Hand-over after the visit to a corridor-survey contractor

They map pipelines and power lines from sites without a runway. They want a petrol-powered drone that takes off and lands vertically and flies as a fixed-wing aeroplane in between. Other survey firms have asked for the same, each with its own camera or scanner, so we would build to order, about 60 a year.

Flight: at most 50 kg at take-off, all in. The payload is up to 15 kg. On long lines they fly 5 kg of it and want four hours at 100 km/h. They need four minutes of hover per flight, for take-off, landing and a second approach. Allow for 3 g in gusts, and for a hard landing at 3 g on all its feet.

Payload: it hangs under the belly from four M5 screws on an 80 mm square, close to the balance point. It may be 250 mm square and 200 mm deep, and must clear the ground. It takes 24 V and data from an M12 x 1 socket.

On site: clearings are tight, so the span must stay under 4.2 m. It travels in a van, with no piece longer than 2 m, and a crew of two puts it together. They once flew with a lead left unplugged, so no connection may depend on memory. Everything that turns must stop by radio before anyone walks up. Petrol fumes must not reach anything that can spark. It works from -10 to 50 °C, parked in the sun, and in light rain.

Our side: we are a small aircraft builder with machining, sheet metal, woodwork, welding, printing and plastics forming. Our suppliers cover castings, mouldings, laminates, extrusions, springs, gears, coatings, electronics and standard parts.

**Design reasoning**

**What 50 kg asks of the air**

The weight is 50 × 9.81 = 490 N. In hover that is 123 N on each of four rotors. In cruise at 100 km/h the air gives 473 Pa, so a wing of 1.38 m² works at a lift coefficient of 490 / (473 × 1.38) = 0.75. A wing of 1 m² would need 1.04, too near the stall for gusty air. I take 3.8 m of span, with a chord of 460 mm at the root and 284 mm at the tip.

**Who does the lifting**

Hover needs about 7.8 kW at the shafts. Cruise, with an estimated drag of 60 N and a propeller at 60%, needs 60 × 27.8 / 0.6 = 2.8 kW. One tilting engine would have to be sized and geared for hover, and could not steer quickly. So four fixed electric rotors lift, and a petrol engine only pushes. The price is dead weight in cruise, and no spare if a rotor fails. A falling 50 kg can kill, so the autopilot must keep every planned hover inside a circle cleared of people, its radius still to be worked out.

The engine sits behind the pod, which leaves the nose for the batteries. The tail must then pass round the propeller, so two booms 1420 mm apart carry both the rotors and the tail. This spacing also limits the rotors. At 762 mm diameter, leaning 5° outward for yaw control, a rear rotor's tip clears the 610 mm pusher's circle by about 49 mm. Rotors of 813 mm would halve that.

**Rotors, motors and batteries**

Each disc is 0.456 m², so the ideal power is 123 × √(123 / (2 × 1.225 × 0.456)) = 1.29 kW. At 66% efficiency that is 1.95 kW. At an estimated 4540 rpm it takes 4.1 N m, which is the motor's full continuous rating. The top speed of 5350 rpm gives (5350/4540)² = 1.39 times the hover thrust at 5.7 N m, under the 6.5 N m peak.

With 80% electrical efficiency the packs give 4 × 1950 / 0.8 / 44.4 = 220 A. Two 12 Ah packs, used to 80%, last 24 × 0.8 / 220 h = 5.2 minutes.

The boom's spine is a square carbon tube, 30 × 30 × 1.5 mm. Full thrust of 171 N acts 625 mm ahead of the front hanger: 107 N m over 1547 mm³ is 69 MPa. Hangers are bonded round the tube and motor yokes under it, so it needs no holes.

**Engine and control surfaces**

The flat twin gives 10.6 N m at 7500 rpm, or 8.3 kW, which leaves power to climb. It stands on four rubber isolators. Its 120 W alternator feeds the avionics, so the lift packs serve only the rotors.

An aileron of 742 × 100 mm at 120 km/h needs about 680 × 0.0742 × 0.1 × 0.3 = 1.5 N m. The servo gives 2.5 N m, and its 24 mm arm on a 32 mm horn makes 3.3 N m. Elevators and rudders are smaller and use the same servo.

**A wing that comes off**

A one-piece wing won't go into the van, so each panel parts from the pod 220 mm from the middle. It slides on two carbon joiners, 32 and 22 mm across. At 3 g a panel lifts 629 N at 0.73 m, or 460 N m. Over the main joiner's 1331 mm³ that is 346 MPa, with no help counted from the rear joiner or from the wing's own weight. A tube with mostly lengthwise fibres should stand about 600 MPa.

Where the joiner ends, 767 mm from the middle, 186 N m remains. Two 4 × 4 mm carbon caps 44 mm apart would see about 260 MPa if they worked alone. Poured rigid foam is the web between them and keeps the thin skins from buckling.

Two knobs a side bear with a cone in a grooved lug and draw the wing home.

**Joints that plug themselves in**

Each joint carries its own connector. The wing's plug meets a socket floating in rubber. The boom's hanger horns find the wing bracket before its plug enters. The tail's plug sits inside its spigot. Closing the structure closes the circuit. The batteries and the payload are still plugged in by hand. Each lift pack's plug therefore bridges two short sensing pins, which meet only when it is home. The payload's plug, which we fit, bridges one of its eight pins to the return. The autopilot refuses take-off until all three are closed.

**Keeping petrol from sparks**

Two 7-litre tanks stand in a closed bay near the balance point. Two plywood frames, two wing beams and two gallery floors wall it off. Power leads pass outside it, along the galleries. Thin leads and the feed hose cross the end walls in grommets of their own size. A tank vent that ended behind the firewall would breathe out under the engine, so it leaves through the belly and runs down the left rear leg, in bonded clips, to just above the foot. Two belly cowls air the bay, and each cell has an opening in its floor that drains it.

The main joiner crosses 4.5 mm above the front tank, and the rear joiner crosses the other, so the wings must come off before a tank lifts out.

Contactor and ignition have separate switches, and the autopilot can cut both by radio.

**Feet**

Unloaded, the legs put the payload plate 267 mm over the floor and the pusher's tip 135 mm over it. They are bent from 6 mm aluminium 7075, 44 mm wide. At 3 g a rear foot takes about 400 N at 269 mm from its block: 108 N m over 264 mm³ is 408 MPa, against a yield near 500 MPa.

**Seventeen skins, sixty times**

That is 1020 skins a year. Laminates would be lighter and stiffer, but each would hold a mould and a laminator for hours. Formed sheet takes minutes, and a hollow tool gives the outer face its shape. The halves part on their widest lines, so they draw cleanly. The pod is PET, which stands petrol; the other skins are ABS. Carbon takes the main loads.

Flat frames and ribs are laser-cut birch plywood, varnished or painted round the fuel. Boxes, formers, wing tips and the rear hatch are sintered nylon, which needs no tools at this volume. Most fittings are 6061 aluminium, cut from plate, turned or milled. The tanks are rotationally moulded in HDPE, neck thread included; 120 a year would hardly carry a blow mould. Control surfaces are bevelled cedar strip.

ABS grows with heat and carbon hardly does. Each boom fairing is therefore bonded to its spine at one former and slides on the other three. The front motor mount is 853 mm from there, and at 50 °C would need 853 × 30 K × 0.00009 = 2.3 mm. But the sun can heat a skin further, and ABS begins to soften only at about 90 °C. That takes 853 × 70 K × 0.00009 = 5.4 mm, so the opening round the mount leaves about 5.5 mm. The openings round the controllers and the gap at the tail collar's shoulder are nearer, and leave as much.

**Bought parts**

Engine, motors, controllers, propellers, servos, packs, autopilot, connectors, latches and carbon tubes are bought.

**Building and servicing**

Frames and leg blocks are bonded into the belly, then shelves, beams and equipment go in, and the top closes it. The tanks follow through the rear hatch, then the engine. Wing boxes and conduits are bonded in before the foam is poured. On site the wings slide on, the booms lift up onto two M6 bolts each, and the tail pushes in and takes four screws. Packs and hatches follow. In the workshop the propellers go on last.

**Check against the brief**

- Take-off at 50 kg: met only by trading payload for fuel. I budgeted 30 kg empty, but the pieces add up to an estimated 34.5 kg, still to be weighed. Formed skins are part of the reason.
- Payload of 15 kg: it fits within 50 kg, but by that estimate leaves only 0.5 kg for fuel. This is the main weakness. It lasts 18 minutes at 1.7 kg an hour, so I ask the buyer how long 15 kg must fly: each further hour means 1.7 kg off the empty weight.
- Four hours with 5 kg: full tanks hold 10.4 kg, for 49.9 kg in all. At an estimated 1.7 kg an hour that is six hours; to be tested.
- Cruise at 100 km/h: to be tested.
- Hover: 5.2 minutes calculated against four, or about 4.9 in air at 50 °C; to be tested, as the motors have no continuous margin. With the balance point 23 mm aft, the rear ones even need 4.1 × 708 / 685 = 4.2 N m, over their rating. Their maker must confirm that for four minutes in the heat, or they must be larger.
- 3 g in flight and on landing: joiner, caps and spine stay under carbon's 600 MPa or so and the legs under 500, but the tail's load on the booms is still to be worked out, and glued joints and the leg blocks' bond are to be tested.
- Payload space and screws: met at rest, with 267 mm of height less about 19 mm that the rear legs bend under 50 kg. At 3 g the rear legs bend by an estimated 56 mm, which leaves about 11 mm under a 200 mm payload; to be tested, with longer legs if it touches. The plate is centred between the rotors, and the balance point is estimated 23 mm behind it.
- Payload supply and data: met. The avionics rail is about 25 V from the alternator, and falls from 25 V to about 19 V as the avionics pack empties, 5 V short of what the payload takes. A converter that accepts 18 to 36 V therefore holds the payload's branch at 24 V, up to 2 A.
- Span: met, 3.8 m.
- Longest piece: met. The pod with its pusher is 1.75 m, and a boom 1.70 m with its rotors turned across.
- Two-person assembly: to be tested.
- Connections: met. Wings, booms and tail plug themselves in. Four plugs are put in by hand: three are sensed and hold back take-off, and without the fourth, the avionics pack's, nothing wakes. The elevator leads' plugs at the fins aren't sensed, so the fins must stay on the tail in transport.
- Radio stop: provided, to be tested.
- Fumes: missed as drawn, then to be tested. The bay depends on sound glue fillets. Some of the bay's drains also open just above the payload, so its electronics must be sealed. The belly is lowest there, so the bay's floor must be filled until it falls aft, through the tank cradles, to a drain behind the payload's 250 mm square, with a hose down a rear leg.
- -10 to 50 °C: to be tested. The boom fairings have room from -10 °C up to the 90 °C or so at which ABS begins to soften. The wing skins are bonded to carbon and can't slide, so a wing panel must be tested as hot as the sun makes its skin. The pod's PET softens sooner, at about 75 °C; if the sun can heat it that far, it needs a more heat-resistant sheet. Cold packs give less, so the least temperature at which they still carry a landing must be worked out, and the packs kept above it.
- Light rain: hatches and servos are sealed, but the boom fairings are open round the motor mounts, so the controllers and their plugs must be sealed types; to be tested.
- 60 a year: the processes suit it. Cost is not worked out.

**Petrol over the payload**

The tank bay's new floor and drain aren't yet in the model that follows. They hold up its release, and so do the motors' rating, the tail's load on the booms, the cleared circle for a failed rotor and the wing panel's test in heat.

design.py (build123d, millimetres) builds the pieces and their assembly, and ends with product, the parts list, where each made piece names the folder of its shop programs. Part 1 of 5:

FILE: design.py
"""Twin-boom VTOL survey aircraft with four electric lift rotors and a petrol pusher. x points aft, y to the right wing."""
import math
from bisect import bisect
from functools import cache
from itertools import accumulate

from build123d import *


# ---- Main sizes
SPAN = 3800
FLOOR, WING_Z = -38, 431        # the soles of the feet and the chord plane, from the datum that all heights share
ROOT_Y, TIP_Y = 220, 1806       # where the wing panel meets the pod and the tip
ROOT_NOSE, ROOT_CHORD = -177, 460
TIP_NOSE, TIP_CHORD = 43, 284
THICK, CAMBER = 0.13, 0.018     # aerofoil
BOOM_Y, BOOM_Z = 710, 397
ROTOR_X, ROTOR_D, CANT = 685, 762, 5
PUSHER_Z, PUSHER_D, PUSHER_LEAN = 402, 610, 14
NOSE_X, NOSE_Z, TAIL_X = -1045, 306, 450
STAB_NOSE, STAB_CHORD, STAB_THICK = 1229, 258, 0.12
POD_WALL, SKIN = 1.3, {"wing": 0.85, "stab": 1.0, "boom": 1.0, "fin": 1.05}
BOND, FILL = 0.1, 0.19          # glue lines: between cut faces, in pod and wing; under the skins of booms and tail
RIM = 0.09                      # each half of a shell stops this short of the parting, for the glue
TAPE, TAPED = 0.3, 0.02         # glass tape inside the seams: its thickness, and its share of a panel's chord
SEAM, BUTT = 0.5, 0.3           # gap round hatches and covers, and at the end of a skin

# Pod: x, half width at the chine, top, belly, half width of the body under the wing, wing above and below the chine, flare of the top
POD = [(NOSE_X, 9, 314, 299, 9, 0, 0, 0), (-1038, 23, 327, 292, 23, 0, 0, 0), (-1020, 45, 351, 282, 45, 0, 0, 0), (-988, 71, 383, 271, 71, 0, 0, 0),
       (-920, 104, 434, 255, 104, 0, 0, 0), (-840, 126, 473, 243, 126, 0, 0, 0), (-745, 141, 499, 235, 141, 0, 0, 0), (-650, 148, 508, 231, 148, 0, 0, 0),
       (-530, 151, 505, 230, 151, 0, 0, 0), (-400, 152, 494, 230, 152, 0, 0, 0), (-290, 158, 488, 230, 151, 2, 2, 0.2), (-220, 180, 488, 230, 150, 6, 5, 0.6),
       (-181, 216, 489, 230, 150, 12, 11, 0.9), (-159, 250, 490, 230, 150, 20, 17, 1), (-110, 262, 492, 230, 150, 33, 24, 1), (-30, 262, 494, 230, 150, 39, 24, 1),
       (60, 262, 493, 231, 150, 35, 18, 1), (150, 262, 489, 236, 148, 25, 10, 1), (230, 262, 485, 248, 143, 11, 5, 1), (266, 254, 483, 255, 140, 5, 4.5, 1),
       (286, 216, 482, 260, 137, 4.5, 4.5, 0.9), (305, 172, 481, 265, 134, 4, 4, 0.6), (345, 134, 478, 277, 126, 2, 2, 0.2), (400, 114, 473, 296, 114, 0, 0, 0),
       (432, 101, 468, 311, 101, 0, 0, 0), (TAIL_X, 88, 461, 324, 88, 0, 0, 0), (465, 74, 454, 338, 74, 0, 0, 0)]
# Boom and fin: x, half width, bottom, top, fullness below and above; for the boom also the bead along its side, and the hollow of the flank over it
BOOM = [(-796, 3, 394, 400, 2, 2, 0, 0), (-790, 14, 386, 406, 2.2, 2.2, 0, 0), (-770, 28, 377, 413, 2.5, 3.2, 0, 0), (-735, 35, 371, 415, 2.5, 3.6, 0, 0), (-685, 37, 369, 415, 2.5, 3.6, 0, 0),
        (-620, 33, 369, 415, 2.5, 3.6, 2, 3), (-540, 30, 369, 415, 2.6, 3.6, 3, 4.5), (-400, 30, 369, 415, 2.6, 3.6, 3, 4.5), (-260, 30, 369, 415, 2.6, 3.6, 3, 4.5),
        (-190, 30, 369, 421, 2.6, 3.2, 3, 4.5), (-120, 30, 369, 435, 2.6, 2.8, 3, 3), (-40, 30, 369, 440, 2.6, 3.2, 3, 0), (220, 30, 369, 442, 2.6, 3.2, 3, 0),
        (295, 30, 369, 436, 2.6, 2.8, 3, 3), (350, 30, 369, 421, 2.6, 3.2, 3, 4.5), (420, 30, 369, 415, 2.6, 3.6, 3, 4.5), (540, 30, 369, 415, 2.6, 3.6, 3, 4.5),
        (620, 33, 369, 415, 2.5, 3.6, 2, 3), (685, 36, 369, 415, 2.5, 3.6, 0, 0), (745, 31, 372, 415, 2.5, 3.4, 0, 0),
        (810, 21, 378, 415, 2.2, 2.4, 0, 0), (860, 17.5, 379.5, 414.5, 2, 2, 0, 0), (880, 17.5, 379.5, 414.5, 2, 2, 0, 0)]
FIN = [(1020, 16.6, 380.4, 413.6, 2, 2), (1150, 16.6, 380.4, 413.6, 2, 2), (1185, 16.8, 379, 421, 2, 2), (1210, 17, 365, 443, 2, 2), (1236, 17, 342, 503, 2.1, 2.2),
       (1270, 16.8, 327, 588, 2.3, 2.5), (1310, 16, 326, 688, 2.6, 2.8), (1338, 15, 330, 755, 2.8, 3), (1358, 14, 333, 767, 2.8, 3.5), (1400, 11, 342, 767, 3, 6),
       (1436, 7.5, 351, 767, 3.2, 10), (1480, 4.2, 364, 766, 4, 16), (1528, 1.5, 381, 765, 5, 22)]
BOOM_END, FIN_NOSE, FIN_END = 865, 1104, 1518
# Wing tip: y, z and x of the trailing edge, the same of the nose, roll, thickness against the wing's
TIP = [(TIP_Y, 0, TIP_NOSE + TIP_CHORD, TIP_Y, 0, TIP_NOSE, 0, 1), (1842, 0.5, 328, 1830, 0, 46, 4, 0.96), (1874, 9, 329, 1851, 3, 51, 20, 0.76),
       (1893, 33, 332, 1867, 9, 59, 42, 0.45), (SPAN / 2 - 0.7, 63, 337, 1877, 18, 74, 62, 0.14)]

# ---- Pod: hatches, frames and what they carry
POD_SLOPE = math.degrees(math.atan2(WING_Z - NOSE_Z, ROOT_NOSE - NOSE_X))
CHINE = Pos(ROOT_NOSE, 0, WING_Z) * Rot(0, -POD_SLOPE, 0)           # the sloping part of the parting
HATCH_UP, HATCH_FRONT, HATCH_REAR = 22, (-722, 105), (-46, 420)     # over the chine; each end's place along it and its radius, which is drawn 1.6 times as large in front
HATCH = CHINE * Pos(0, 0, HATCH_UP)
LEDGE, LEDGE_JOINT, SEAL = (10, 2), -560, (8, 3, 0.85)            # reach each way and wall; wide, thick and squeeze
REAR_HATCH = (10, 240, 345, 138, 120, 30)                           # from, knee, to, half width in front and behind, corner
LATCH_X, LATCH_Y = {"nose": -720, "rear": 324}, {"nose": 50, "rear": 95}
LATCH_BACK, LATCH_SCREW, LATCH_REACH, LATCH_PIN = 6, 5.5, 25, (-6, 4.5)     # its screws from the seam and from its middle; the loop's reach; the lever's pin
LATCH_SLIDE, LATCH_SWING = 4, 100                                   # the lever is pushed off its hook, then swung up
TONGUE, TONGUE_HALF, UNHOOK = (3, 11.5, 28, 2), {"nose": 40, "rear": 80}, (2, 9)    # tip, riser and heel from the seam, and wall; half length; a hatch's tilt and slide
KEEPER_RIVETS = (6.5, -4.5)
TAIL_RING, RING_LAP = 428, 12                                       # the seam ahead of the engine, and the ring's flange under the skins
KNOB_X, KNOB_Y, LUG_Z, LOCK_TOP, KNOB_TIP = (-106, 146), 203.5, 436, 450, 3.25
ANTENNA_X, GNSS_X, SWITCH_X, LEAD_X, PITOT_X = -90, -30, -204, -172, -950
GROMMET, FILLER, IGNITION_SWITCH = (400, 374), (243, 372), (-480, 350)      # x, z on the pod's sides
OUTLET_X, PAYLOAD, PAYLOAD_NUTS = -520, (70, 55, 229, 9), 40        # the plate: x of its cradles, half width, underside, thickness
DRAIN, DRAIN_X = 6, (-110, 77, 186, 316)                            # at the low point of each cell that the cradles and the rear leg block make
VENTS, COWL = {"inlet": (-168, 12), "outlet": (238, 22)}, (12, 11, 1.2, 3)      # the tank bay's: x and diameter; radius, half length, wall and flange
DUCT_Y, DUCT_Z, DUCT, FILTER = 22, (344, 444), 16, (48, 400, 14, 6)    # grommets in the firewall, fuel right and leads left; y, z, diameter and gap to its wall
WALL_DUCTS, WALL_DUCT, THIN_LEAD = (-36, -12, 12, 36), 8, 2.5       # grommets ahead of the tanks, one to a lead: y, hole and bore
HOSE_DUCTS, HOSE_DUCT, HOSE_D = (310,), 10, 5             # the feed hose's, behind the tanks: z, hole and bore
VENT_EXIT, VENT_GAP = (250, -40), 4                                 # the tank vent's hole in the belly: x and y; its middle from the leg's edge
IGNITION, SENSOR = (322, 414), (26, 12, 375)                        # x and z; a Hall sensor's side, height and z
PLY, RIB, STOUT = 4, 3, 6
FRAME_X = {"nose": -929, "tray": -560, "bay": -321, "tank front": -190, "tank rear": 262}
BAY_X = FRAME_X["tank front"] + PLY + BOND, FRAME_X["tank rear"] - BOND
FIREWALL_X, FIREWALL = 428, 9
STRUT_Y, STRUT_Z, STRUT_TAB = 68, (384, 444), (398, 424)            # the engine beams
TRAY_Z, SHELF_Z, BEAM_Y, BEAM_Z = 282, 300, 128, 398
CROSSBAR = 14                                                       # the rear hatch's ledge over the tank bay's rear wall
TANK, TANK_X, NECK = (203, 124, 250, 417, 2.5), (-82.5, 122.5), (45, 34, 14, 26)    # two of 7 litres: length, half width, bottom, top, wall; x, diameter, height, mouth
NECK_THREAD = (3, 1, 2, -9.5)                                       # pitch, height, turns and its start from the neck's top
CRADLES = {"front": (-150, PLY), "front payload": (-PAYLOAD[0], STOUT), "rear payload": (PAYLOAD[0], STOUT), "tank": (180, PLY)}    # x and thickness
STRAP = (20, 1)
PACK, PACK_X = (200, 76, 100), -772
SMALL_PACK, SMALL_PACK_X, COMPASS_Z, REGULATOR = (40, 110, 64), -900, 398, (-456, -70)
AVIONICS_X, MAIN_PLUG, MAIN_SOCKET = -385, (62, 350), (36, 20, 24)
CONVERTER, CONVERTER_X = (60, 28, 16), -530                         # holds the payload's supply at 24 V
BAR, BAR_X, BAR_STUDS, BAR_SCREW = (14, 6, 78), (-212, -244), (-66, -22, 22, 66), 50
CONTACTOR_X, CONTACTOR_SCREW, TERMINAL, FUSE, FUSE_SCREW, FUSE_POLE = -290, 26, (11, 56), (-274, 67), 29, 15
BOARD, BOARD_HOLES, BOARD_X, BOARD_Y = (130, 64, 1.6), (61, 28), -400, 66
BOARD_PLUGS = {"supply": (-60.5, 10), "alternator": (-60.5, -7.5), "left wing": (53, -14.5), "right wing": (53, 14.5), "autopilot": (6, -27), "coil": (29, -26), "arming": (37, 26),
               "ignition switch": (26, 26), "throttle": (12, 26), "ignition": (-2, 26), "payload": (61, 0)}
PILOT_Y, RADIO_Y = -4, -70
LEG_X, LEG_TOP, LEG_BOLTS = (-295, 290), (229, 253), (22, 58)       # front and rear; the rear legs run down to the level of the front feet
LEG_WIDE, LEG_TOE, LEG_THICK, LEG_RADIUS, LEG_BENDS, LEG_FLAT, LEG_THIGH = 44, 26, 6, 36, (34, 28), (10, 80), 165
LEG_BLOCK = (44, 150, 25)
BONDED_NUT = {4: (5.5, 4, 15, 1), 5: (6.5, 9, 19, 1.3), 6: (7.5, 12, 19, 1.3)}     # thread: hole, barrel length, flange and its thickness

# ---- Wing
TUBE_Z = WING_Z + 6.5
SLEEVE_X, SPAR_X = -12, 100
MAIN_JOINER, MAIN_SLEEVE, REAR_JOINER, SPAR = (32, 28), (35, 32.2), (22, 19), (25, 22.2)   # stock carbon tubes: outside, bore
ROOT_RIB, SLEEVE_END, SPAR_END, JOINER_END = 6, 767, 1700, 520
RIB_Y = {"inner": 490, "boom": SLEEVE_END, "aileron": 1056, "outer": SPAR_END - RIB}
CAP, CAP_SHARE, CAP_Y = 4, 0.35, (ROOT_Y + ROOT_RIB + 1, SPAR_END - 10)     # carbon spar caps under both skins: square, share of the chord, ends
DOUBLER, BOX_WALL = (-42, 15, 417, 458), 0.8                        # x and z; the printed boxes that keep the foam out
CONDUIT_X, CONDUIT_Y, CONDUIT, CONDUIT_LAP = 62, (300, 640), (24, 23), 10       # the feeders' tube: its ends, outside and bore, and its length in each box
AILERON_TUBE, ELEVATOR_TUBE, TUBE_BEND, LEAD_UP = (6, 4), (10, 8), 60, 6        # the servo leads' tubes: outside and bore; the aileron's lead over the feeders
FOAM, FOAM_SHARE = 32e-6, 0.94                                      # g/mm3, and how far back it fills
PLUG_X, PLUG, FLOAT = 45, (56, 20, 26, 30), 2                       # length, width, depth of plug and of socket; rubber round the socket
BOLT_X, BOLT_SEAT, BRACKET, PYLON_TOP = (-60, 197), (449, 442), 12, 428
AILERON_Y = 1060
SWEEP = math.degrees(math.atan2(TIP_NOSE + TIP_CHORD - ROOT_NOSE - ROOT_CHORD, TIP_Y - ROOT_Y))

# ---- Booms
SPINE, SPINE_X, SPINE_TOP = (30, 1.5), (-752, 750), 409.5           # square carbon tube and its wall
SPINE_Z, SPINE_BOTTOM, SPINE_SIDE = SPINE_TOP - SPINE[0] / 2, SPINE_TOP - SPINE[0], SPINE[0] / 2 + BOND
HANGER, YOKE, LANE = (12, 3, 9.5, 12), (8, 3), 21.5                 # thick, wall, half width of the tower, horns; thick and wall; the leads' y beside the tube
PYLON_PLUG, PYLON_Z = (42, 11), (385, 418, 441)                     # the boom's connector: length and width; the plug's foot, the mating face, the socket's top
PYLON_Y, PYLON_MOUNT = BOOM_Y - SPINE_SIDE - PYLON_PLUG[1] / 2, 9   # the height of the socket's rubber
NOTCH = 16                      # corner of the notches in the skins
FORMER_X, FORMER, GROWTH = (-440, -170, 168, 400), (5, 2), 5.5        # thick and wall; the fairing is fixed at the third, and its ends have room for 70 K
MOUNT_HOLE, ADAPTER_POCKETS = 26, (7, 25, 22)                       # lightening: diameter; diameter, circle and depth
MOUNT, MOUNT_SCREWS, MOUNT_PAD = (120, 46, 4), (52, 19), (48, 8)
MOTOR_BOLTS, MOTOR_HIGH, ROTOR_BOLTS, ROTOR_HUB = 40, 32, 23, 9
ESC_X, ESC, ESC_SCREW, ESC_EAR = 520, (100, 46, 12), 56, 8
ROTORS = {"front left": (-1, -1, 162), "rear left": (1, -1, 107), "front right": (-1, 1, 169), "rear right": (1, 1, 123)}   # end, side, blade angle
COLLAR_X, COLLAR_LEAD, SPIGOT_X, COLLAR_SCREW, TAIL_TUBE, TAIL_TUBE_X = 690, 790, 850, 877, (30, 27), (920, 1205)

# ---- Tail
STAB_TUBE_X, STAB_TUBE, STAB_TUBE_END, STAB_SEAT = (1250, 1398), (12, 10), 690, (17.6, 12.2)
FIN_SPAR_X, FIN_SPAR, FIN_TOP_RIB, FIN_LEAD_X = 1413, (8, 6), 670, 1330
RUDDER_Z, ELEVATOR_Y = (450, 724), (1, 699)

# ---- Control surfaces: chord behind the hinge, length, travel each way, hinges from its middle
SURFACES = {"aileron": (100, 742, 20, (-330, -110, 110, 330)), "elevator": (62, ELEVATOR_Y[1] - ELEVATOR_Y[0], 25, (-310, -105, 105, 310)),
            "rudder": (82, RUDDER_Z[1] - RUDDER_Z[0], 25, (-105, 105))}
HINGE_GAP, HINGE_DEPTH, HINGE_DROOP, FORK_DROOP, RUDDER_THICK, RUDDER_HORN = 1, 4, 15, 10, 11.6, -66
HINGE_BLOCK, HINGE_COVER = (13, 16, 11), 3.2                        # long, wide and high; its top over the hinge line
COVER, COVER_SCREWS, CRADLE_SCREWS, SERVO_FRAME = (76, 72, 1.5), (30, 30.5), (24.5, (-17, -8)), 5.5
COVER_AHEAD = {"aileron": 60, "elevator": 81, "rudder": 78}         # from the hinge to the cover's middle
SERVO_TOP, SERVO_DEEP, SERVO_HOLES, ARM, ARM_Y, HORN_PEGS = 14, 11.5, (24, 5), 24, 19.5, (13, 24)
HORN_HIGH = {"aileron": 32, "elevator": 26, "rudder": 24}

# ---- Engine
PLATE_X, PLATE, ISOLATORS, ENGINE_BOLTS, BACKPLATE_X = 457, 4, (56, 28), 35, 495
CYLINDER_X, CYLINDER_STAGGER, STACK_Y, STACK_Z, STACK, STACK_BOLTS = 549, 4, 58, (440, 565), (24, 1), 20
HUB_X, PUSHER_HUB, PUSHER_BOLTS = 672, 28, 29
ALTERNATOR = (62, 26, 35)                                           # on the backplate, between the standoffs: diameter, length and its rotor
THROTTLE_Z, THROTTLE_SERVO_X, BRACKET_SCREWS = 480, 500, ((-6, 455), (26, 455))
COUPLING, COUPLING_SCREWS = (16, 22, 7), (3.5, 18.5)                # diameter, length and depth of each bore

# ---- Turned pieces: steps (diameter, length) from z = 0, and bores (diameter, from, to)
EDGE, POINTS = 0.5, {"wing knob": (1.75, 1.75), "tail spigot": (1, 6)}      # lead-in chamfer; longer ones at z = 0: across and along
TURNED = {"wing lug": ([(16, 3), (10, 18.5), (5, 6.5), (10, 5)], []),
          "wing knob": ([(6, 15), (4.4, 2), (8, 10), (16, 12)], []),
          "tail collar": ([(19.5, 146), (29, 22), (31.9, 12.5), (35, 13.5), (39, 22)], [(9, 0, 90), (13, 85, 216), (24, 156, 216)]),
          "tail spigot": ([(23.9, 56), (33, 14), (26.8, 45)], [(14, 0, 115), (22, 72, 115)]),
          "rotor adapter": ([(44, 4), (36, 23), (9.95, 7)], [(10, 0, 20)]),
          "stabiliser plug": ([(9.85, 25), (12, 16)], [(5, 23, 41), (4.2, 19.5, 23)]),
          "engine standoff": ([(14, BACKPLATE_X - PLATE_X - PLATE)], [(6.6, 0, BACKPLATE_X - PLATE_X - PLATE)])}
PITCH = {3: 0.5, 4: 0.7, 5: 0.8, 6: 1, 12: 1}
SIDES = {-1: "left", 1: "right"}
X, Y, Z = Vector(1, 0, 0), Vector(0, 1, 0), Vector(0, 0, 1)


# ---- Lofted skins
def steady(rows, step):
    """Rows at even steps, on curves that pass through the given ones and never overshoot them."""
    runs = [math.hypot(b[0] - a[0], max(abs(v - u) for u, v in zip(a[1:4], b[1:4]))) for a, b in zip(rows, rows[1:])]
    rates = [[(v - u) / h for u, v in zip(a, b)] for a, b, h in zip(rows, rows[1:], runs)]
    slopes = [rates[0], *([2 * p * q / (p + q) if p * q > 0 else 0 for p, q in zip(a, b)] for a, b in zip(rates, rates[1:])), rates[-1]]
    out, count = [], round(sum(runs) / step)
    for i in range(count + 1):
        s, k = i * sum(runs) / count, 0
        while k < len(runs) - 1 and s > runs[k]:
            s, k = s - runs[k], k + 1
        t, h = s / runs[k], runs[k]
        out.append([(1 + 2 * t) * (1 - t) ** 2 * a + t * (1 - t) ** 2 * h * p + t * t * (3 - 2 * t) * b + t * t * (t - 1) * h * q
                    for a, b, p, q in zip(rows[k], rows[k + 1], slopes[k], slopes[k + 1])])
    return out


def spaced(line, count, first):
    """Points along a fine polyline, with its corners eased. The steps grow from the first."""
    run = [0, *accumulate((b - a).length for a, b in zip(line, line[1:]))]

    first = min(first, run[-1] / count)

    def spot(k):
        s = first * k + (run[-1] - first * count) * (k / count) ** 2
        i = bisect(run, s) - 1
        return line[i] + (line[i + 1] - line[i]) * ((s - run[i]) / (run[i + 1] - run[i]))
    return [line[0], *(sum((spot(k + e) for e in (-0.7, -0.35, 0, 0.35, 0.7)), Vector()) / 5 for k in range(1, count)), line[-1]]


def inset(grid, wall, up):
    """The same grid of points, moved inward square to the surface. The first and last rows stay flat."""
    def across(line, k):
        return line[min(k + 1, len(line) - 1)] - line[max(k - 1, 0)]
    normals = [[across(row, k).cross(across([r[k] for r in grid], i)).normalized() for k in range(len(row))] for i, row in enumerate(grid)]
    way = math.copysign(wall, normals[len(grid) // 2][len(grid[0]) // 2].dot(up))
    moved = [[p - n * way for p, n in zip(*pair)] for pair in zip(grid, normals)]
    for i in (0, -1):
        x = sum(p.X for p in moved[i]) / len(moved[i])
        moved[i] = [Vector(x, p.Y, p.Z) for p in moved[i]]
    return moved


def lofted(grid, down):
    """A solid under a grid of points: each row is a spline, closed beyond the parting."""
    wires = [Wire([Edge.make_spline(row, parameters=list(range(len(row)))), *Wire.make_polygon([row[-1], row[-1] + down, row[0] + down, row[0]], False).edges()]) for row in grid]
    return Solid.make_loft(wires)


def slab(x=(-3000, 3000), y=(-3000, 3000), z=(-3000, 3000)):
    """A block between limits."""
    x, y, z = sorted(x), sorted(y), sorted(z)
    return Solid.make_box(x[1] - x[0], y[1] - y[0], z[1] - z[0], Plane((x[0], y[0], z[0])))


def prism(points, y):
    """An outline in x and z, drawn out between two values of y."""
    return Solid.extrude(Face(Wire.make_polygon([(x, y[0], z) for x, z in points])), (0, y[1] - y[0], 0))


def chine(x):
    """Height of the pod's parting: it climbs from the nose to the wing, then runs level."""
    return WING_Z - (WING_Z - NOSE_Z) * max(ROOT_NOSE - x, 0) / (ROOT_NOSE - NOSE_X)


def pod_side(up):
    """All that lies above (1) or below (-1) the pod's parting."""
    return prism([(x, chine(x)) for x in (-1200, ROOT_NOSE, 600)] + [(x, WING_Z + 400 * up) for x in (600, -1200)], (-400, 400))


@cache
def pod_grid(up):
    grid, past = [], 3
    for x, wide, top, belly, body, above, below, flare in steady(POD, 26):
        high, wing = (top - chine(x), above) if up > 0 else (chine(x) - belly, below)
        reach = min(wide, 215) if up > 0 else min(wide, body)
        line = []
        for k in range(161):
            y = wide * math.cos(k * math.pi / 320)
            u = min(y / reach, 1)
            if up > 0:
                hump = (1 - flare) * (math.sqrt(1 - 0.94 * u * u) - math.sqrt(0.06)) / (1 - math.sqrt(0.06)) + flare * (1 - u ** 2.4) ** 2
            else:
                hump = ((1 - 0.97 * u ** 3.6) ** 0.42 - 0.03 ** 0.42) / (1 - 0.03 ** 0.42)
            line.append(Vector(x, y, chine(x) + up * ((wing + past) * (1 - (y / wide) ** 12) ** 0.5 + (high - wing) * hump - past)))
        half = spaced(line, 12 if up > 0 else 16, 6)
        grid.append(half + [Vector(p.X, -p.Y, p.Z) for p in half[-2::-1]])
    return grid


@cache
def pod_body(up, wall=0):
    """The pod's top (1) or belly (-1) as a solid; with a wall, the room inside it."""
    return lofted(inset(pod_grid(up), wall, Vector(0, 0, up)) if wall else pod_grid(up), Vector(0, 0, -up * (8 if wall else 5)))


def flank(wide, u, full):
    """Half the width of a boom or fin at share u of the way from its widest line to its keel or crown."""
    return (wide + 1.5) * math.sqrt(1 - u ** full) - 1.5


def boom_row(x, wide, bottom, top, below, above, bead, hollow):
    """A round belly, a bead along the widest line, and a hollow flank up to the crown."""
    hump = lambda u, at, half: math.exp(-((u - at) / half) ** 2)
    belly = [Vector(x, flank(wide, u, below) + bead * hump(u, 0, 0.2), BOOM_Z + (bottom - BOOM_Z) * u) for u in (math.sin(k * math.pi / 28) for k in range(14, 0, -1))]
    crown = [Vector(x, flank(wide, u, above) + bead * hump(u, 0, 0.22) - hollow * hump(u, 0.52, 0.24), BOOM_Z + (top - BOOM_Z) * u) for u in (math.sin(k * math.pi / 24) for k in range(13))]
    return belly + crown


def fin_row(x, wide, bottom, top, *full):
    heights = [(top + bottom) / 2 - (top - bottom) / 2 * math.cos(k * math.pi / 26) for k in range(27)]
    return [Vector(x, flank(wide, min((z - BOOM_Z) / ((top if z > BOOM_Z else bottom) - BOOM_Z), 1), full[z > BOOM_Z]), z) for z in heights]


@cache
def side_body(name, wall=0):
    """The half of a boom or fin on the +y side of its middle plane; with a wall, the room inside it."""
    grid = [boom_row(*row) for row in steady(BOOM, 20)] if name == "boom" else [fin_row(*row) for row in steady(FIN, 24)]
    return lofted(inset(grid, wall, Vector(0, 1, 0)) if wall else grid, Vector(0, -6 if wall else -4, 0))


def foil(u, chord, up, thick=THICK, camber=CAMBER):
    """Height of an aerofoil's upper (1) or lower (-1) surface from its chord, at share u of the chord."""
    half = 5 * thick * (0.2969 * math.sqrt(u) - 0.126 * u - 0.3516 * u ** 2 + 0.2843 * u ** 3 - 0.1036 * u ** 4) * (1 - u * u / 4)
    return up * (half * chord + 0.6 * u) + 4 * camber * u * (1 - u) * chord


def foil_points(chord, up, wall=0, last=1, *shape):
    """Points along one surface from the nose, a wall's thickness inside it."""
    out = []
    for u in (last * (k / 16) ** 2 for k in range(17)):
        a, b = max(u - 1e-9, 0), min(u + 1e-9, 1)
        lean = math.atan2(foil(b, chord, up, *shape) - foil(a, chord, up, *shape), (b - a) * chord)
        out.append((u * chord + up * wall * math.sin(lean), foil(u, chord, up, *shape) - up * wall * math.cos(lean)))
    return out


def station(panel, y):
    """Leading edge, height, chord and aerofoil of the wing or stabiliser at y."""
    if panel == "stab":
        return STAB_NOSE, BOOM_Z, STAB_CHORD, (STAB_THICK, 0)
    share = (y - ROOT_Y) / (TIP_Y - ROOT_Y)
    return ROOT_NOSE + (TIP_NOSE - ROOT_NOSE) * share, WING_Z, ROOT_CHORD + (TIP_CHORD - ROOT_CHORD) * share, (THICK, CAMBER)


def surface_z(panel, x, y, up):
    nose, z, chord, shape = station(panel, y)
    return z + foil((x - nose) / chord, chord, up, *shape)


def foil_line(panel, y, up, wall=0, end=None):
    nose, z, chord, shape = station(panel, y)
    return [(nose + a, z + b) for a, b in foil_points(chord, up, wall, (end - nose) / chord if end else 1, *shape)]


@cache
def panel_body(panel, up, wall=0):
    """One half of the wing or stabiliser, longer than its skin; with a wall, the room inside it."""
    past = 22 if wall else 20
    ends = (ROOT_Y - past, TIP_Y + past) if panel == "wing" else (-BOOM_Y - past, BOOM_Y + past)
    grid = [[Vector(x, y, z - 0.2 * up * (k == 0)) for k, (x, z) in enumerate(foil_line(panel, y, up, wall))] for y in (ends[0] + (ends[1] - ends[0]) * i / 4 for i in range(5))]
    return lofted(grid, Vector(0, 0, -up * (6 if wall else 4)))


def tip_body(rows, wall=0, last=1):
    """The upturned tip through its rows; with a wall, the room inside it."""
    wires = []
    for tail_y, tail_z, tail_x, nose_y, nose_z, nose_x, roll, share in rows:
        nose, tail = Vector(nose_x, nose_y, nose_z), Vector(tail_x, tail_y, tail_z)
        chord, along = (tail - nose).length, (tail - nose).normalized()
        normal = along.cross(Vector(0, math.cos(math.radians(roll)), math.sin(math.radians(roll)))).normalized()
        upper, lower = (foil_points(chord, up, wall, last, THICK * share, CAMBER * share ** 2) for up in (1, -1))
        ring = [nose + along * a + normal * b + Vector(0, 0, WING_Z) for a, b in upper[::-1] + lower[1:]]
        wires.append(Wire([Edge.make_spline(ring, parameters=list(range(len(ring)))), Edge.make_line(ring[-1], ring[0])]))
    return Solid.make_loft(wires)


# ---- Shapes that several pieces use
def rod(d, a, b):
    a, b = Vector(a), Vector(b)
    return Solid.make_cylinder(d / 2, (b - a).length, Plane(a, z_dir=b - a))


def facing(origin, z_dir, x_dir=None):
    return Location(Plane(origin, x_dir=x_dir, z_dir=z_dir))


def ring(d, count, first=45):
    """Points evenly spaced on a circle."""
    return [(d / 2 * math.cos(a), d / 2 * math.sin(a)) for a in (math.radians(first + 360 * k / count) for k in range(count))]


def corners(x, y):
    return [(a * x, b * y) for a in (-1, 1) for b in (-1, 1)]


def window(x, y, radius):
    """A rectangle between limits, with round corners."""
    (x0, x1), (y0, y1) = sorted(x), sorted(y)
    face = Face(Wire.make_polygon([(x0, y0), (x1, y0), (x1, y1), (x0, y1)]))
    return face.fillet_2d(radius, face.vertices()) if radius else face


def drawn(face, place, depth):
    """A face in x and y, set on a plane and drawn out along its normal."""
    return Solid.extrude(face, (0, 0, depth)).moved(Location(place))


def across(solid, plane, keep):
    """The section of a solid on a plane, in that plane's coordinates, inside the face keep."""
    return max((solid.moved(Location(plane).inverse()) & keep).faces(), key=lambda f: f.area)


def joined(*faces):
    """Faces in x and y that meet along an edge, as one."""
    faces = [f if f.normal_at().Z > 0 else -f for f in faces]
    return faces[0].fuse(*faces[1:]).clean().faces()[0] if faces[1:] else faces[0]


def mirrored(piece):
    with BuildPart() as part:
        add(piece)
        mirror(about=Plane.XZ, mode=Mode.REPLACE)
    return part.part


def plate(outline, thickness, windows=(), holes=()):
    """A flat piece: its outline less windows (faces) and holes (diameter, x, y)."""
    with BuildPart() as part:
        with BuildSketch():
            add(outline)
            for face in windows:
                add(face, mode=Mode.SUBTRACT)
            for d, x, y in holes:
                with Locations((x, y)):
                    Circle(d / 2, mode=Mode.SUBTRACT)
        extrude(amount=thickness, dir=Z)
    return part.part


def disc(d, x=0, y=0):
    return Face(Wire.make_circle(d / 2, Plane((x, y, 0))))


def turned_outline(name):
    """The outside of a turned piece as points (radius, z), with a chamfer at each end and shoulder."""
    steps, z, points = TURNED[name][0], 0, []
    for before, (d, length), after in zip([(0, 0), *steps], steps, [*steps[1:], (0, 0)]):
        points += [(d / 2 - EDGE, z), (d / 2, z + EDGE)] if before[0] < d else [(d / 2, z)]
        z += length
        points += [(d / 2, z - EDGE), (d / 2 - EDGE, z)] if after[0] < d else [(d / 2, z)]
    across, along = POINTS.get(name, (EDGE, EDGE))
    return [(steps[0][0] / 2 - across, 0), (steps[0][0] / 2, along), *points[2:]]


def turned(name, *cuts):
    points = turned_outline(name)
    with BuildPart() as part:
        with BuildSketch(Plane.XZ):
            Polygon((0, 0), *points, (0, points[-1][1]), align=None)
        revolve(axis=Axis.Z)
        for d, start, end in TURNED[name][1]:
            add(rod(d, (0, 0, start), (0, 0, end)), mode=Mode.SUBTRACT)
        for cut in cuts:
            add(cut, mode=Mode.SUBTRACT)
    return part.part


def spun(*points):
    """A round body from its half section (radius, z)."""
    return Solid.revolve(Face(Wire.make_polygon([(r, 0, z) for r, z in points])), 360, Axis.Z)


def eased(points, radius, least):
    """Straight runs between points, with round bends: the place and heading at the ends of each run."""
    points = [Vector(p) for p in points]
    ways = [(b - a).normalized() for a, b in zip(points, points[1:])]
    through = [(points[0], ways[0])]
    for before, corner, after, a, b in zip(points, points[1:], points[2:], ways, ways[1:]):
        room = min((corner - before).length * (0.9 if before is points[0] else 0.48), (after - corner).length * (0.9 if after is points[-1] else 0.48))
        reach = min(max(radius * math.tan(math.radians(a.get_angle(b)) / 2), least), room)
        through += [(corner - a * reach, a), (corner + b * reach, b)]
    return through + [(points[-1], ways[-1])]


def trunk(rows, more):
    """A duct along z through rows (x, half length, half width, corner, z), grown by more."""
    return Solid.make_loft([window((x - a - more, x + a + more), (-b - more, b + more), r + more).outer_wire().moved(Pos(0, 0, z)) for x, a, b, r, z in rows], True)


def built(solids, less=()):
    with BuildPart() as part:
        for solid in solids:
            add(solid)
        for solid in less:
            add(solid, mode=Mode.SUBTRACT)
    return part.part


def hit(body, origin, toward):
    """Where a line first meets a body."""
    return min((point for point, _ in body.find_intersection_points(Axis(origin, toward))), key=lambda point: (point - Vector(origin)).length)


def tape(rows, inward):
    """Glass tape that laps both halves of a shell, through rows of points across the seam."""
    return built([Solid.make_loft([Wire.make_polygon([*row, *[p + inward * TAPE for p in row[::-1]]]) for row in rows], True)])


# ---- Pod
@cache
def pod_spot(up, origin, toward):
    """Where a line from outside meets the pod, and the outward normal there."""
    face = max(pod_body(up).faces(), key=lambda f: f.area if f.geom_type != GeomType.PLANE and len(f.edges()) == 4 and abs(f.center().Y) < 1 and up * (f.center().Z - chine(f.center().X)) > 20 else 0)
    point, normal = min(face.find_intersection_points(Axis(origin, toward)), key=lambda hit: (hit[0] - Vector(origin)).length)
    return point, normal if normal.dot(Vector(toward)) < 0 else -normal


def on_top(x, y=0):
    return pod_spot(1, (x, y, 700), (0, 0, -1))


def on_side(x, z, side):
    return pod_spot(-1, (x, 400 * side, z), (0, -side, 0))


def hatch_outline(gap):
    """The nose hatch in plan on its seam: it runs out at the sides, between two arcs."""
    (front, r_front), (rear, r_rear), half = HATCH_FRONT, HATCH_REAR, 190
    tail = rear - r_rear + math.sqrt((r_rear + gap) ** 2 - half ** 2)
    bow = [(front + r_front + 1.6 * (r_front + gap) * -math.cos(a) + 0.6 * (r_front + gap), 1.6 * (r_front + gap) * math.sin(a)) for a in (-1.4, 0, 1.4)]
    return Face(Wire([Edge.make_three_point_arc(*bow), Edge.make_line(bow[2], (tail, half)),
                      Edge.make_three_point_arc((tail, half), (rear + gap, 0), (tail, -half)), Edge.make_line((tail, -half), bow[0])]))


def rear_hatch_outline(gap):
    start, knee, end, wide, narrow, radius = REAR_HATCH
    side = [(start - gap, wide + gap), (knee, wide + gap), (end + gap, narrow + gap)]
    face = Face(Wire.make_polygon([(x, -y) for x, y in side] + side[::-1]))
    return face.fillet_2d(radius + gap, face.vertices())


def top_holes():
    """Diameter, x and y of the holes for the wing knobs, the antenna and the leads."""
    return [(9, x, s * KNOB_Y) for x in KNOB_X for s in SIDES] + [(7, ANTENNA_X, 0), (7, LEAD_X, 0), (7, SWITCH_X, 0)]


def crown_seam(name, y):
    """Where the seam that has the tongue crosses y: the point, the outward normal, and the way onto the hatch."""
    if name == "rear":
        return (*on_top(REAR_HATCH[0], y), X)
    centre = HATCH_REAR[0] - HATCH_REAR[1]
    over = (HATCH * Pos(centre + math.sqrt(HATCH_REAR[1] ** 2 - y ** 2), y, 200)).position
    return (*pod_spot(1, tuple(over), tuple(-axis_of(HATCH))), (HATCH * Pos(centre, 0, 200)).position - over)


def latch_spots(name):
    """The same for each latch of a hatch."""
    x, crown = LATCH_X[name], [crown_seam(name, s * LATCH_Y[name]) for s in SIDES]
    if name == "rear":
        _, knee, end, wide, narrow, _ = REAR_HATCH
        taper = (wide - narrow) / (end - knee)
        return crown + [(*on_top(x, s * (wide - taper * (x - knee))), Vector(-taper, -s, 0)) for s in SIDES]
    return [(*pod_spot(1, (x, 400 * s, chine(x) + HATCH_UP / math.cos(math.radians(POD_SLOPE))), (0, -s, 0)), axis_of(HATCH)) for s in SIDES] + crown


def tongue_seats(name):
    """Places along the seam over a hatch's tongue; their y points onto the hatch."""
    return [facing(point, normal, onto.cross(normal)) for point, normal, onto in (crown_seam(name, TONGUE_HALF[name] * k / 3) for k in range(-3, 4))]


@cache
def latch_seats(name):
    """Where each latch and its keeper sit on the skin; their y points onto the hatch."""
    def seat(point, normal, onto):
        for _ in range(2):
            spot, normal = pod_spot(1, tuple(point + normal * 20), tuple(-normal))
        return facing(spot + normal * (BOND if name == "nose" else FILL), normal, onto.cross(normal))

    bases = [seat(point - normal.cross(onto.cross(normal)).normalized() * LATCH_BACK, normal, onto) for point, normal, onto in latch_spots(name)]
    return [(base, seat((base * Pos(0, LATCH_REACH, LATCH_PIN[1])).position, axis_of(base), axis_of(base, Y))) for base in bases]


def latch_screws(*names):
    return [base * Pos(k * LATCH_SCREW, 0, 0) for name in names for base, _ in latch_seats(name) for k in SIDES]


def keeper_rivets(name):
    return [keeper * Pos(k * KEEPER_RIVETS[0], KEEPER_RIVETS[1], 0) for _, keeper in latch_seats(name) for k in SIDES]


def bores(d, places):
    return [rod(d, (0, 0, 1), (0, 0, -8)).moved(place) for place in places]


def belly_holes():
    """Diameter, place and outward normal of the holes in the belly, by what goes into them."""
    under = lambda x: pod_spot(-1, (x, 0, 0), (0, 0, 1))
    return {"Vent hose grommet": (HOSE_DUCT, *pod_spot(-1, (*VENT_EXIT, 0), (0, 0, 1))), "left grommet": (24, *on_side(*GROMMET, -1)), "right grommet": (24, *on_side(*GROMMET, 1)), "Filler valve": (12.2, *on_side(*FILLER, 1)),
            "Ignition switch": (12.2, *on_side(*IGNITION_SWITCH, 1)), "Payload socket": (12.2, *under(OUTLET_X)), "Airspeed probe": (6, *under(PITOT_X)),
            **{name: (d, *under(x)) for name, (x, d) in VENTS.items()}, **{f"drain at {x}": (DRAIN, *under(x)) for x in DRAIN_X}}


def payload_outline(gap):
    x, y = PAYLOAD[0] - STOUT / 2 - BOND + gap, PAYLOAD[1] + gap
    return window((-x, x), (-y, y), 2 + gap)


def leg_window(x):
    return window((x - LEG_BLOCK[0] / 2 - BOND, x + LEG_BLOCK[0] / 2 + BOND), (-LEG_BLOCK[1] / 2 - 2.5, LEG_BLOCK[1] / 2 + 2.5), 2)


def pod_skin(up, limit):
    return built([pod_body(up) & limit], [pod_body(up, POD_WALL)])


POD_LIMITS = dict(x=(-1200, TAIL_RING - BUTT), y=(-ROOT_Y + BUTT, ROOT_Y - BUTT))


@cache
def make_pod_top():
    with BuildPart() as top:
        add(pod_skin(1, pod_side(1) & slab(**POD_LIMITS)))
        add(drawn(hatch_outline(SEAM), HATCH, 250), mode=Mode.SUBTRACT)
        add(drawn(rear_hatch_outline(SEAM), Pos(0, 0, WING_Z + 4), 80), mode=Mode.SUBTRACT)
        add([rod(d, (x, y, WING_Z + 4), (x, y, 520)) for d, x, y in top_holes()] + bores(2.4, latch_screws("nose", "rear")), mode=Mode.SUBTRACT)
    return top.part


@cache
def make_pod_belly():
    with BuildPart() as belly:
        add(pod_skin(-1, pod_side(-1) & slab(**POD_LIMITS)))
        add([drawn(face, Pos(0, 0, 200), 100) for face in (*map(leg_window, LEG_X), payload_outline(BOND))], mode=Mode.SUBTRACT)
        add([rod(d, point - normal * 8, point + normal * 8) for d, point, normal in belly_holes().values()], mode=Mode.SUBTRACT)
    return belly.part


@cache
def make_nose_hatch():
    shell = pod_skin(1, drawn(hatch_outline(0), HATCH * Pos(0, 0, RIM), 250))
    return built([shell.moved(HATCH.inverse())], bores(2.6, [HATCH.inverse() * place for place in keeper_rivets("nose")]))


@cache
def make_rear_hatch():
    return built([pod_skin(1, drawn(rear_hatch_outline(0), Pos(0, 0, WING_Z + 4), 80))], bores(2.6, keeper_rivets("rear")))


def tongue(name):
    """Bonded inside a hatch. It reaches under the ledge, and so holds the edge down on its seal; its tip has a lead-in."""
    (tip, riser, heel, wall), (face, _, back) = TONGUE, LEDGE_DEPTHS
    under = back + BOND
    section = [(tip, under + 1), (tip + 2, under), (riser, under), (riser, face), (heel, face), (heel, face + 1.2), (riser + wall, face + wall), (riser + wall, under + wall), (tip, under + wall)]
    return built([Solid.make_loft([Wire.make_polygon([(seat * Pos(0, u, -depth)).position for u, depth in section]) for seat in tongue_seats(name)])])


@cache
def make_nose_hatch_tongue():
    return tongue("nose")


@cache
def make_rear_hatch_tongue():
    return tongue("rear")


@cache
def make_vent_cowl():
    """Stands over a hole in the belly, with its mouth toward +x."""
    r, half, wall, flange = COWL
    hood = lambda more: [rod(2 * (r + more), (-half, 0, 0), (half, 0, 0)), Solid.make_sphere(r + more, Plane((-half, 0, 0), z_dir=X))]
    wide = r + wall + flange
    with BuildPart() as cowl:
        add(hood(wall))
        split(bisect_by=Plane.XY, keep=Keep.TOP)
        add(drawn(joined(window((-half, half), (-wide, wide), 0), disc(2 * wide, -half)), Pos(), wall))
        add(hood(0), mode=Mode.SUBTRACT)
    return cowl.part


@cache
def make_right_chine_tape():
    def spot(x, rise):
        return min((hit(pod_body(up, POD_WALL + FILL), (x, 400, chine(x) + rise), -Y) for up in SIDES if up * rise >= 0), key=lambda point: point.Y)
    return tape([[spot(x, rise) for rise in (-9, -4.5, 0, 4.5, 9)] for x in range(FRAME_X["nose"] + 5, FRAME_X["bay"] - 1, 20)], -Y)


@cache
def make_left_chine_tape():
    return mirrored(make_right_chine_tape())


def pod_section(plane, level, limits, high=(200, 600), wall=POD_WALL + BOND):
    """The room inside the pod on an upright plane, less the glue line. level is the parting's height there."""
    halves = [across(pod_body(up, wall), plane, window(limits, (level, high[up > 0]), 0)) for up in (-1, 1) if up * (high[up > 0] - level) > 0]
    return joined(*halves)


def frame_outline(x, half, top=600):
    return pod_section(Plane.YZ.offset(x), min(chine(x), top), (-half, half), (200, top))


def under_ledge(x, half, depth):
    """A frame's outline where a hatch's ledge passes over it."""
    arch = across(pod_body(1, LEDGE_DEPTHS[2] + depth), Plane.YZ.offset(x), window((-half, half), (chine(x), 600), 0))
    return joined(frame_outline(x, half, chine(x)), arch)


def bay_wall(section):
    """The tank bay's share of the pod's section: all but the galleries, which carry the wiring past it outside the wing beams."""
    return section.cut(*[window((s * (BEAM_Y + PLY), s * 300), (BEAM_Z, 600), 0) for s in SIDES]).faces()[0]


@cache
def make_nose_frame():
    return plate(frame_outline(FRAME_X["nose"], 96), PLY, [window((-58, 58), (304, 382), 24)])


@cache
def make_tray_frame():
    return plate(frame_outline(FRAME_X["tray"], 140, TRAY_Z - BOND), PLY, [window((-55, 55), (246, 268), 10)])


@cache
def make_bay_frame():
    (y, z), wide, high = MAIN_PLUG, MAIN_SOCKET[0] / 2 + BOND, MAIN_SOCKET[1] / 2 + BOND
    plugs = [window((s * y - wide, s * y + wide), (z - high, z + high), 3) for s in SIDES]
    return plate(under_ledge(FRAME_X["bay"], 149, 0.6), PLY, [window((-108, 108), (378, 440), 26), window((-30, 30), (312, 362), 10), *plugs])


@cache
def make_tank_front_frame():
    """The tank bay's front wall. Only the senders' and aerials' leads pass it, each in a grommet of its own size."""
    return plate(bay_wall(frame_outline(FRAME_X["tank front"], BEAM_Y + 30)), PLY, holes=[(WALL_DUCT, y, DUCT_Z[1]) for y in WALL_DUCTS])


def mortises():
    return [window((s * (STRUT_Y - FILL), s * (STRUT_Y + STOUT + FILL)), (STRUT_TAB[0] - BOND, STRUT_TAB[1] + BOND), 0) for s in SIDES]


@cache
def make_engine_beam():
    """Ties the firewall to the frame ahead of it, with a tab through each; its foot braces the rear leg block."""
    front, rear, foot = FRAME_X["tank rear"] + STOUT + BOND, FIREWALL_X - BOND, LEG_TOP[1] + LEG_BLOCK[2] + BOND
    with BuildSketch() as outline:
        add([window((front, rear), STRUT_Z, 0), window((FRAME_X["tank rear"], FIREWALL_X + FIREWALL), STRUT_TAB, 0)])
        Polygon((front, foot), (front + 36, foot), (front + 70, STRUT_Z[0]), (front, STRUT_Z[0]), align=None)
    return plate(outline.sketch.faces()[0], STOUT, [window((front + 20, rear - 20), (STRUT_Z[0] + 16, STRUT_Z[1] - 16), 13), window((front + 12, front + 40), (328, 388), 12)])


@cache
def make_leg_gusset():
    """Braces the front leg block between two frames and the shelf."""
    x, z = (FRAME_X["bay"] + PLY + BOND, FRAME_X["tank front"] - BOND), (LEG_TOP[0] + LEG_BLOCK[2] + BOND, SHELF_Z - BOND)
    return plate(window(x, z, 0), PLY, [window((x[0] + 54, x[1] - 14), (z[0] + 13, z[1] - 13), 9)])


@cache
def make_tank_rear_frame():
    """The tank bay's rear wall, which parts it from the ignition. The feed hose passes it unbroken."""
    return plate(bay_wall(under_ledge(FRAME_X["tank rear"] + STOUT, BEAM_Y + 22, BOND)), STOUT, mortises(), [(HOSE_DUCT, DUCT_Y, z) for z in HOSE_DUCTS])


def firewall_outline(play=0):
    return pod_section(Plane.YZ.offset(FIREWALL_X + FIREWALL), WING_Z, (-92 - play, 92 + play), wall=3 - play)


def ducts():
    return [(-DUCT_Y, z) for z in DUCT_Z] + [(DUCT_Y, DUCT_Z[0])]


@cache
def make_firewall():
    return plate(firewall_outline(), FIREWALL, mortises(), [(6.6, y, PUSHER_Z + z) for y, z in corners(*ISOLATORS)] + [(DUCT, *p) for p in ducts()])


@cache
def make_tail_ring():
    """Ends the pod. Its flange is bonded under the tapering skins, and its straight seat takes the firewall's square edge up to a shoulder."""
    def length(x, wall=0):
        return [pod_body(up, wall) & slab(x=x, z=(WING_Z, WING_Z + 200 * up)) for up in SIDES]
    front, shoulder, flange = TAIL_RING - RING_LAP, FIREWALL_X + FIREWALL + BOND, POD_WALL + FILL
    with BuildPart() as ring:
        add(length((TAIL_RING, TAIL_X)) + length((front, TAIL_RING), flange))
        add(drawn(firewall_outline(2 * BOND), Plane.YZ.offset(front - 1), shoulder - front + 1), mode=Mode.SUBTRACT)
        add(length((front - 1, TAIL_RING - 2), flange + 1.8) + length((shoulder, shoulder + 2), 5) + length((shoulder + 2, TAIL_X + 1), 1.5), mode=Mode.SUBTRACT)
    return ring.part


def tank_section(more=0):
    _, half, bottom, top, _ = TANK
    face = window((-half - more, half + more), (bottom - more, top + more), 0)
    face = face.fillet_2d(90 + more, face.vertices().sort_by(Axis.Y)[:2])
    return face.fillet_2d(25 + more, face.vertices().sort_by(Axis.Y)[-2:])


def cradle(name):
    """Cut to the pod's section at its narrower face."""
    x, thickness = CRADLES[name]
    return plate(frame_outline(x + thickness / 2 * (x > -100), 140, 338), thickness, [tank_section(STRAP[1] * ("payload" in name) + BOND)])


@cache
def make_tank_cradle():
    return cradle("tank")


@cache
def make_front_cradle():
    return cradle("front")


@cache
def make_front_payload_cradle():
    return cradle("front payload")


@cache
def make_rear_payload_cradle():
    return cradle("rear payload")


@cache
def make_payload_plate():
    """Lies flush in the belly under the centre of gravity, between two cradles. A notch in each edge drains their cell."""
    return plate(payload_outline(0), PAYLOAD[3], [disc(DRAIN + 2, 0, s * PAYLOAD[1]) for s in SIDES], [(BONDED_NUT[5][0], *p) for p in corners(PAYLOAD_NUTS, PAYLOAD_NUTS)])


def tube_holes(play=2 * BOND):
    return [(MAIN_SLEEVE[0] + play, SLEEVE_X, TUBE_Z), (SPAR[0] + play, SPAR_X, TUBE_Z)]


def plug_window(x, y, more=BOND):
    return window((x - PLUG[0] / 2 - more, x + PLUG[0] / 2 + more), (y - PLUG[1] / 2 - more, y + PLUG[1] / 2 + more), 3 + more)

@cache
def make_wing_beam():
    """A side wall of the tank bay: bonded to the roof ahead of the rear hatch, and under the hatch's ledge from its corner on."""
    (start, _, _, wide, _, corner), (front, rear) = REAR_HATCH, BAY_X
    step = start + corner - math.sqrt((corner + LEDGE[0]) ** 2 - (BEAM_Y - wide + corner) ** 2) - BOND
    tops = [across(pod_body(1, depth + BOND), Plane.XZ.offset(-BEAM_Y - PLY), window(x, (WING_Z, 600), 0)) for x, depth in (((front, step), POD_WALL), ((step, rear), LEDGE_DEPTHS[2]))]
    return plate(joined(window(BAY_X, (BEAM_Z, WING_Z), 0), *tops), PLY, holes=tube_holes())


@cache
def make_gallery_floor():
    """Closes the gap between a wing beam and the belly. Where the pod narrows, a tab lengthens its glue line on the rear wall."""
    strip = across(pod_body(-1, POD_WALL + BOND), Plane.XY.offset(BEAM_Z - BOND - RIB), window(BAY_X, (BEAM_Y, 200), 0))
    return plate(joined(strip, window((BAY_X[1] - 20, BAY_X[1]), (BEAM_Y - 10, BEAM_Y), 0)), RIB)


@cache
def make_pod_root_rib():
    return plate(pod_section(Plane.XZ.offset(-ROOT_Y), WING_Z, (ROOT_NOSE + 14, 215)), ROOT_RIB, [plug_window(PLUG_X, TUBE_Z, FLOAT + BOND)],
                 tube_holes() + [(10.4, x, LUG_Z) for x in KNOB_X])


LEDGE_DEPTHS = POD_WALL + FILL, POD_WALL + SEAL[1] - SEAL[2], POD_WALL + SEAL[1] - SEAL[2] + LEDGE[1]      # its glue face, the seal's seat, its back


def hatch_room(name, more):
    """All that a hatch's seam encloses, grown by more."""
    return drawn(hatch_outline(more), HATCH * Pos(0, 0, -more), 250) if name == "nose" else drawn(rear_hatch_outline(more), Pos(0, 0, WING_Z + 1), 80)


def hatchway(name, more, bar):
    """The same, less a bar of that width over the tank bay's rear wall."""
    middle = FRAME_X["tank rear"] + STOUT / 2
    return hatch_room(name, more) - slab(x=(middle - bar / 2, middle + bar / 2))


@cache
def hatch_ledge(name):
    """A stepped frame under the seam: its upper step is bonded to the pod and takes the latches' screws, its lower one meets the hatch's seal."""
    face, seat, back = (pod_body(1, depth) for depth in LEDGE_DEPTHS)
    return built([face & hatch_room(name, LEDGE[0])], [hatchway(name, -LEDGE[0], CROSSBAR), back, hatch_room(name, 1) - seat, *bores(1.7, latch_screws(name))])


@cache
def make_front_ledge():
    return built([hatch_ledge("nose") & slab(x=(-1000, LEDGE_JOINT - BOND))])


@cache
def make_rear_ledge():
    return built([hatch_ledge("nose") & slab(x=(LEDGE_JOINT, 0))])


@cache
def make_tank_ledge():
    return hatch_ledge("rear")


@cache
def make_hatch_seal(name):
    """Foam tape all round the inside of a hatch, and across the tank bay's end, at its free thickness; the ledge squeezes it."""
    wide, thick, _ = SEAL
    return built([pod_body(1, POD_WALL) & hatch_room(name, -1.5)], [hatchway(name, -1.5 - wide, wide), pod_body(1, POD_WALL + thick)])


def strap_slots():
    return [(x, s * (half + 1.5)) for x, half in ((PACK_X - 55, PACK[1] + 1), (PACK_X + 55, PACK[1] + 1), (SMALL_PACK_X, SMALL_PACK[1] / 2)) for s in SIDES]


@cache
def make_equipment_tray():
    front, rear = FRAME_X["nose"] + PLY + BOND, FRAME_X["bay"] - BOND
    edge = across(pod_body(-1, POD_WALL + BOND), Plane.XY.offset(TRAY_Z), window((front, rear), (-200, 200), 0))
    slots = [window((x - 12, x + 12), (y - 2, y + 2), 1.9) for x, y in strap_slots()]
    light = [window((x - half, x + half), (s * 12, s * wide), 13) for x, half, wide in ((PACK_X - 88, 14, 88), (PACK_X, 35, 96), (-628, 58, 104), (-515, 35, 104)) for s in SIDES]
    light += [window((x - a, x + a), (y - b, y + b), 13) for x, y, a, b in ((BOARD_X, BOARD_Y, 52, 15), (AVIONICS_X, PILOT_Y, 27, 28))]
    return plate(edge, PLY, slots + light)


def shelf_screws():
    """Where the contactor and the two fuse holders are screwed down."""
    return [(CONTACTOR_X, s * CONTACTOR_SCREW) for s in SIDES] + [(FUSE[0], s * FUSE[1] + k * FUSE_SCREW) for s in SIDES for k in SIDES]


@cache
def make_power_shelf():
    return plate(window((FRAME_X["bay"] + PLY + BOND, FRAME_X["tank front"] - BOND), (-106, 106), 2), PLY, holes=[(BONDED_NUT[4][0], *p) for p in shelf_screws()])


def leg_nuts():
    return [s * y for s in SIDES for y in LEG_BOLTS]


@cache
def make_leg_block():
    with BuildPart() as block:
        Box(*LEG_BLOCK, align=(Align.CENTER, Align.CENTER, Align.MIN))
        with Locations(*[(0, y) for y in leg_nuts()]):
            Cylinder(BONDED_NUT[6][0] / 2, 60, mode=Mode.SUBTRACT)
    return block.part


def leg_path(top):
    """Along a leg's outer face in y and z: the ends of its flat, first bend, thigh, second bend and shin."""
    points, angle, radius = [Vector(0, LEG_FLAT[0], top), Vector(0, LEG_FLAT[1], top)], 0, LEG_RADIUS + LEG_THICK
    way = lambda a: Vector(0, math.cos(math.radians(a)), -math.sin(math.radians(a)))
    for bend in LEG_BENDS:
        points.append(points[-1] + way(angle + bend / 2) * 2 * radius * math.sin(math.radians(bend / 2)))
        angle += bend
        points.append(points[-1] + way(angle) * (LEG_THIGH if len(points) < 4 else (points[-1].Z - FLOOR - 7) / math.sin(math.radians(angle))))
    return points, way


def leg(top):
    (start, flat, _, knee, shin, toe), way = leg_path(top)
    first, total, half = LEG_BENDS[0], sum(LEG_BENDS), LEG_WIDE / 2
    section = lambda point, angle, wide: Face(Wire.make_polygon([point + X * a * wide + way(angle + 90) * b for a, b in ((-1, 0), (1, 0), (1, LEG_THICK), (-1, LEG_THICK))]))
    with BuildPart() as part:
        extrude(section(start, 0, half), amount=(flat - start).length, dir=Y)
        revolve(section(flat, 0, half), Axis(flat + way(90) * (LEG_RADIUS + LEG_THICK), -X), first)
        extrude(section(knee, first, half), amount=LEG_THIGH, dir=-way(first))
        revolve(section(knee, first, half), Axis(knee + way(first + 90) * (LEG_RADIUS + LEG_THICK), -X), LEG_BENDS[1])
        extrude(Face(Wire.make_polygon([shin - X * half, shin + X * half, toe + X * LEG_TOE / 2, toe - X * LEG_TOE / 2])), amount=LEG_THICK, dir=way(total + 90))
        add([rod(6.6, (0, y, top + 1), (0, y, top - 7)) for y in LEG_BOLTS], mode=Mode.SUBTRACT)
    return part.part


@cache
def make_front_leg():
    return leg(LEG_TOP[0])


@cache
def make_rear_leg():
    return leg(LEG_TOP[1])


@cache
def make_foot():
    """A shoe on the leg's end; its origin lies on the floor under the leg's outer corner."""
    lean = Pos(0, 0, 7) * Rot(90 - sum(LEG_BENDS), 0, 0)
    with BuildPart() as foot:
        add(drawn(window((-17, 17), (-LEG_THICK - 3, 3), 2.5), lean * Pos(0, 0, -14), 32))
        split(bisect_by=Plane.XY, keep=Keep.TOP)
        fillet(foot.faces().sort_by(Axis.Z)[0].edges(), 2)
        add(prism([(-13.2, 0), (13.2, 0), (14.7, 19), (-14.7, 19)], (-LEG_THICK - 0.15, 0.15)).moved(lean * Pos(0, 0, -BOND)), mode=Mode.SUBTRACT)
    return foot.part


@cache
def tank_body(wall=0):
    length, (x, d, high, _) = TANK[0] - 2 * wall, NECK
    solid = drawn(tank_section(-wall), Plane.YZ.offset(-length / 2), length)
    solid = solid.fillet(18 - wall, [e for f in solid.faces().filter_by(Plane.YZ) for e in f.edges()])
    solid += rod(d - 2 * wall, (x, 0, TANK[3] - 10), (x, 0, TANK[3] + high - wall))
    return solid.fillet(1.5 + wall, [e for e in solid.edges().filter_by(GeomType.CIRCLE) if abs(e.arc_center.Z - TANK[3] + wall) < 0.01 and abs(e.arc_center.X - x) < 0.01])


TANK_NECK = Vector(NECK[0], 0, TANK[3] + NECK[2])


def neck_thread(play=0, more=0):
    """The turns of the moulded thread, with the neck's top at z = 0; a cap's groove has play, and more turns."""
    pitch, high, turns, start = NECK_THREAD
    r = NECK[1] / 2
    section = Face(Wire.make_polygon([(r + out, 0, s * half) for s in SIDES for out, half in ((-0.3, 1 + play), (high + play, 0.4 + play))[::s]]))
    turn = Solid.sweep(section, Wire([Edge.make_helix(pitch, pitch, r)]), is_frenet=True)
    return [turn.moved(Pos(0, 0, start + pitch * k)) for k in range(-more, turns)]


@cache
def tank_outside():
    return built([tank_body(), *[turn.moved(Pos(TANK_NECK)) for turn in neck_thread()]])


@cache
def make_fuel_tank():
    """With the wings' joiners drawn, both tanks lift out through the rear hatch."""
    return built([tank_outside()], [tank_body(TANK[4]), rod(NECK[3], TANK_NECK - Z * 6, TANK_NECK + Z)])


@cache
def make_lock_block():
    """Guides a wing lug and carries its knob; the origin lies on both their axes."""
    with BuildPart() as block:
        add(drawn(window((-13, 13), (-10, ROOT_Y - ROOT_RIB - BOND - KNOB_Y), 2), Pos(0, 0, -8), LOCK_TOP - LUG_Z + 8))
        Cylinder(5.2, 30, rotation=(90, 0, 0), mode=Mode.SUBTRACT)
        Cylinder(3.45, 30, align=(Align.CENTER, Align.CENTER, Align.MIN), mode=Mode.SUBTRACT)     # for a heat-set insert
    return block.part


@cache
def make_wing_knob():
    """Its cone bears on the flank of the lug's groove, and draws the wing against the pod."""
    return turned("wing knob")


@cache
def make_wing_lug():
    return turned("wing lug")


@cache
def make_bus_bar():
    wide, thick, half = BAR
    return plate(window((-wide / 2, wide / 2), (-half, half), 3), thick, holes=[(6, 0, y) for y in BAR_STUDS] + [(3.4, 0, s * BAR_SCREW) for s in SIDES])
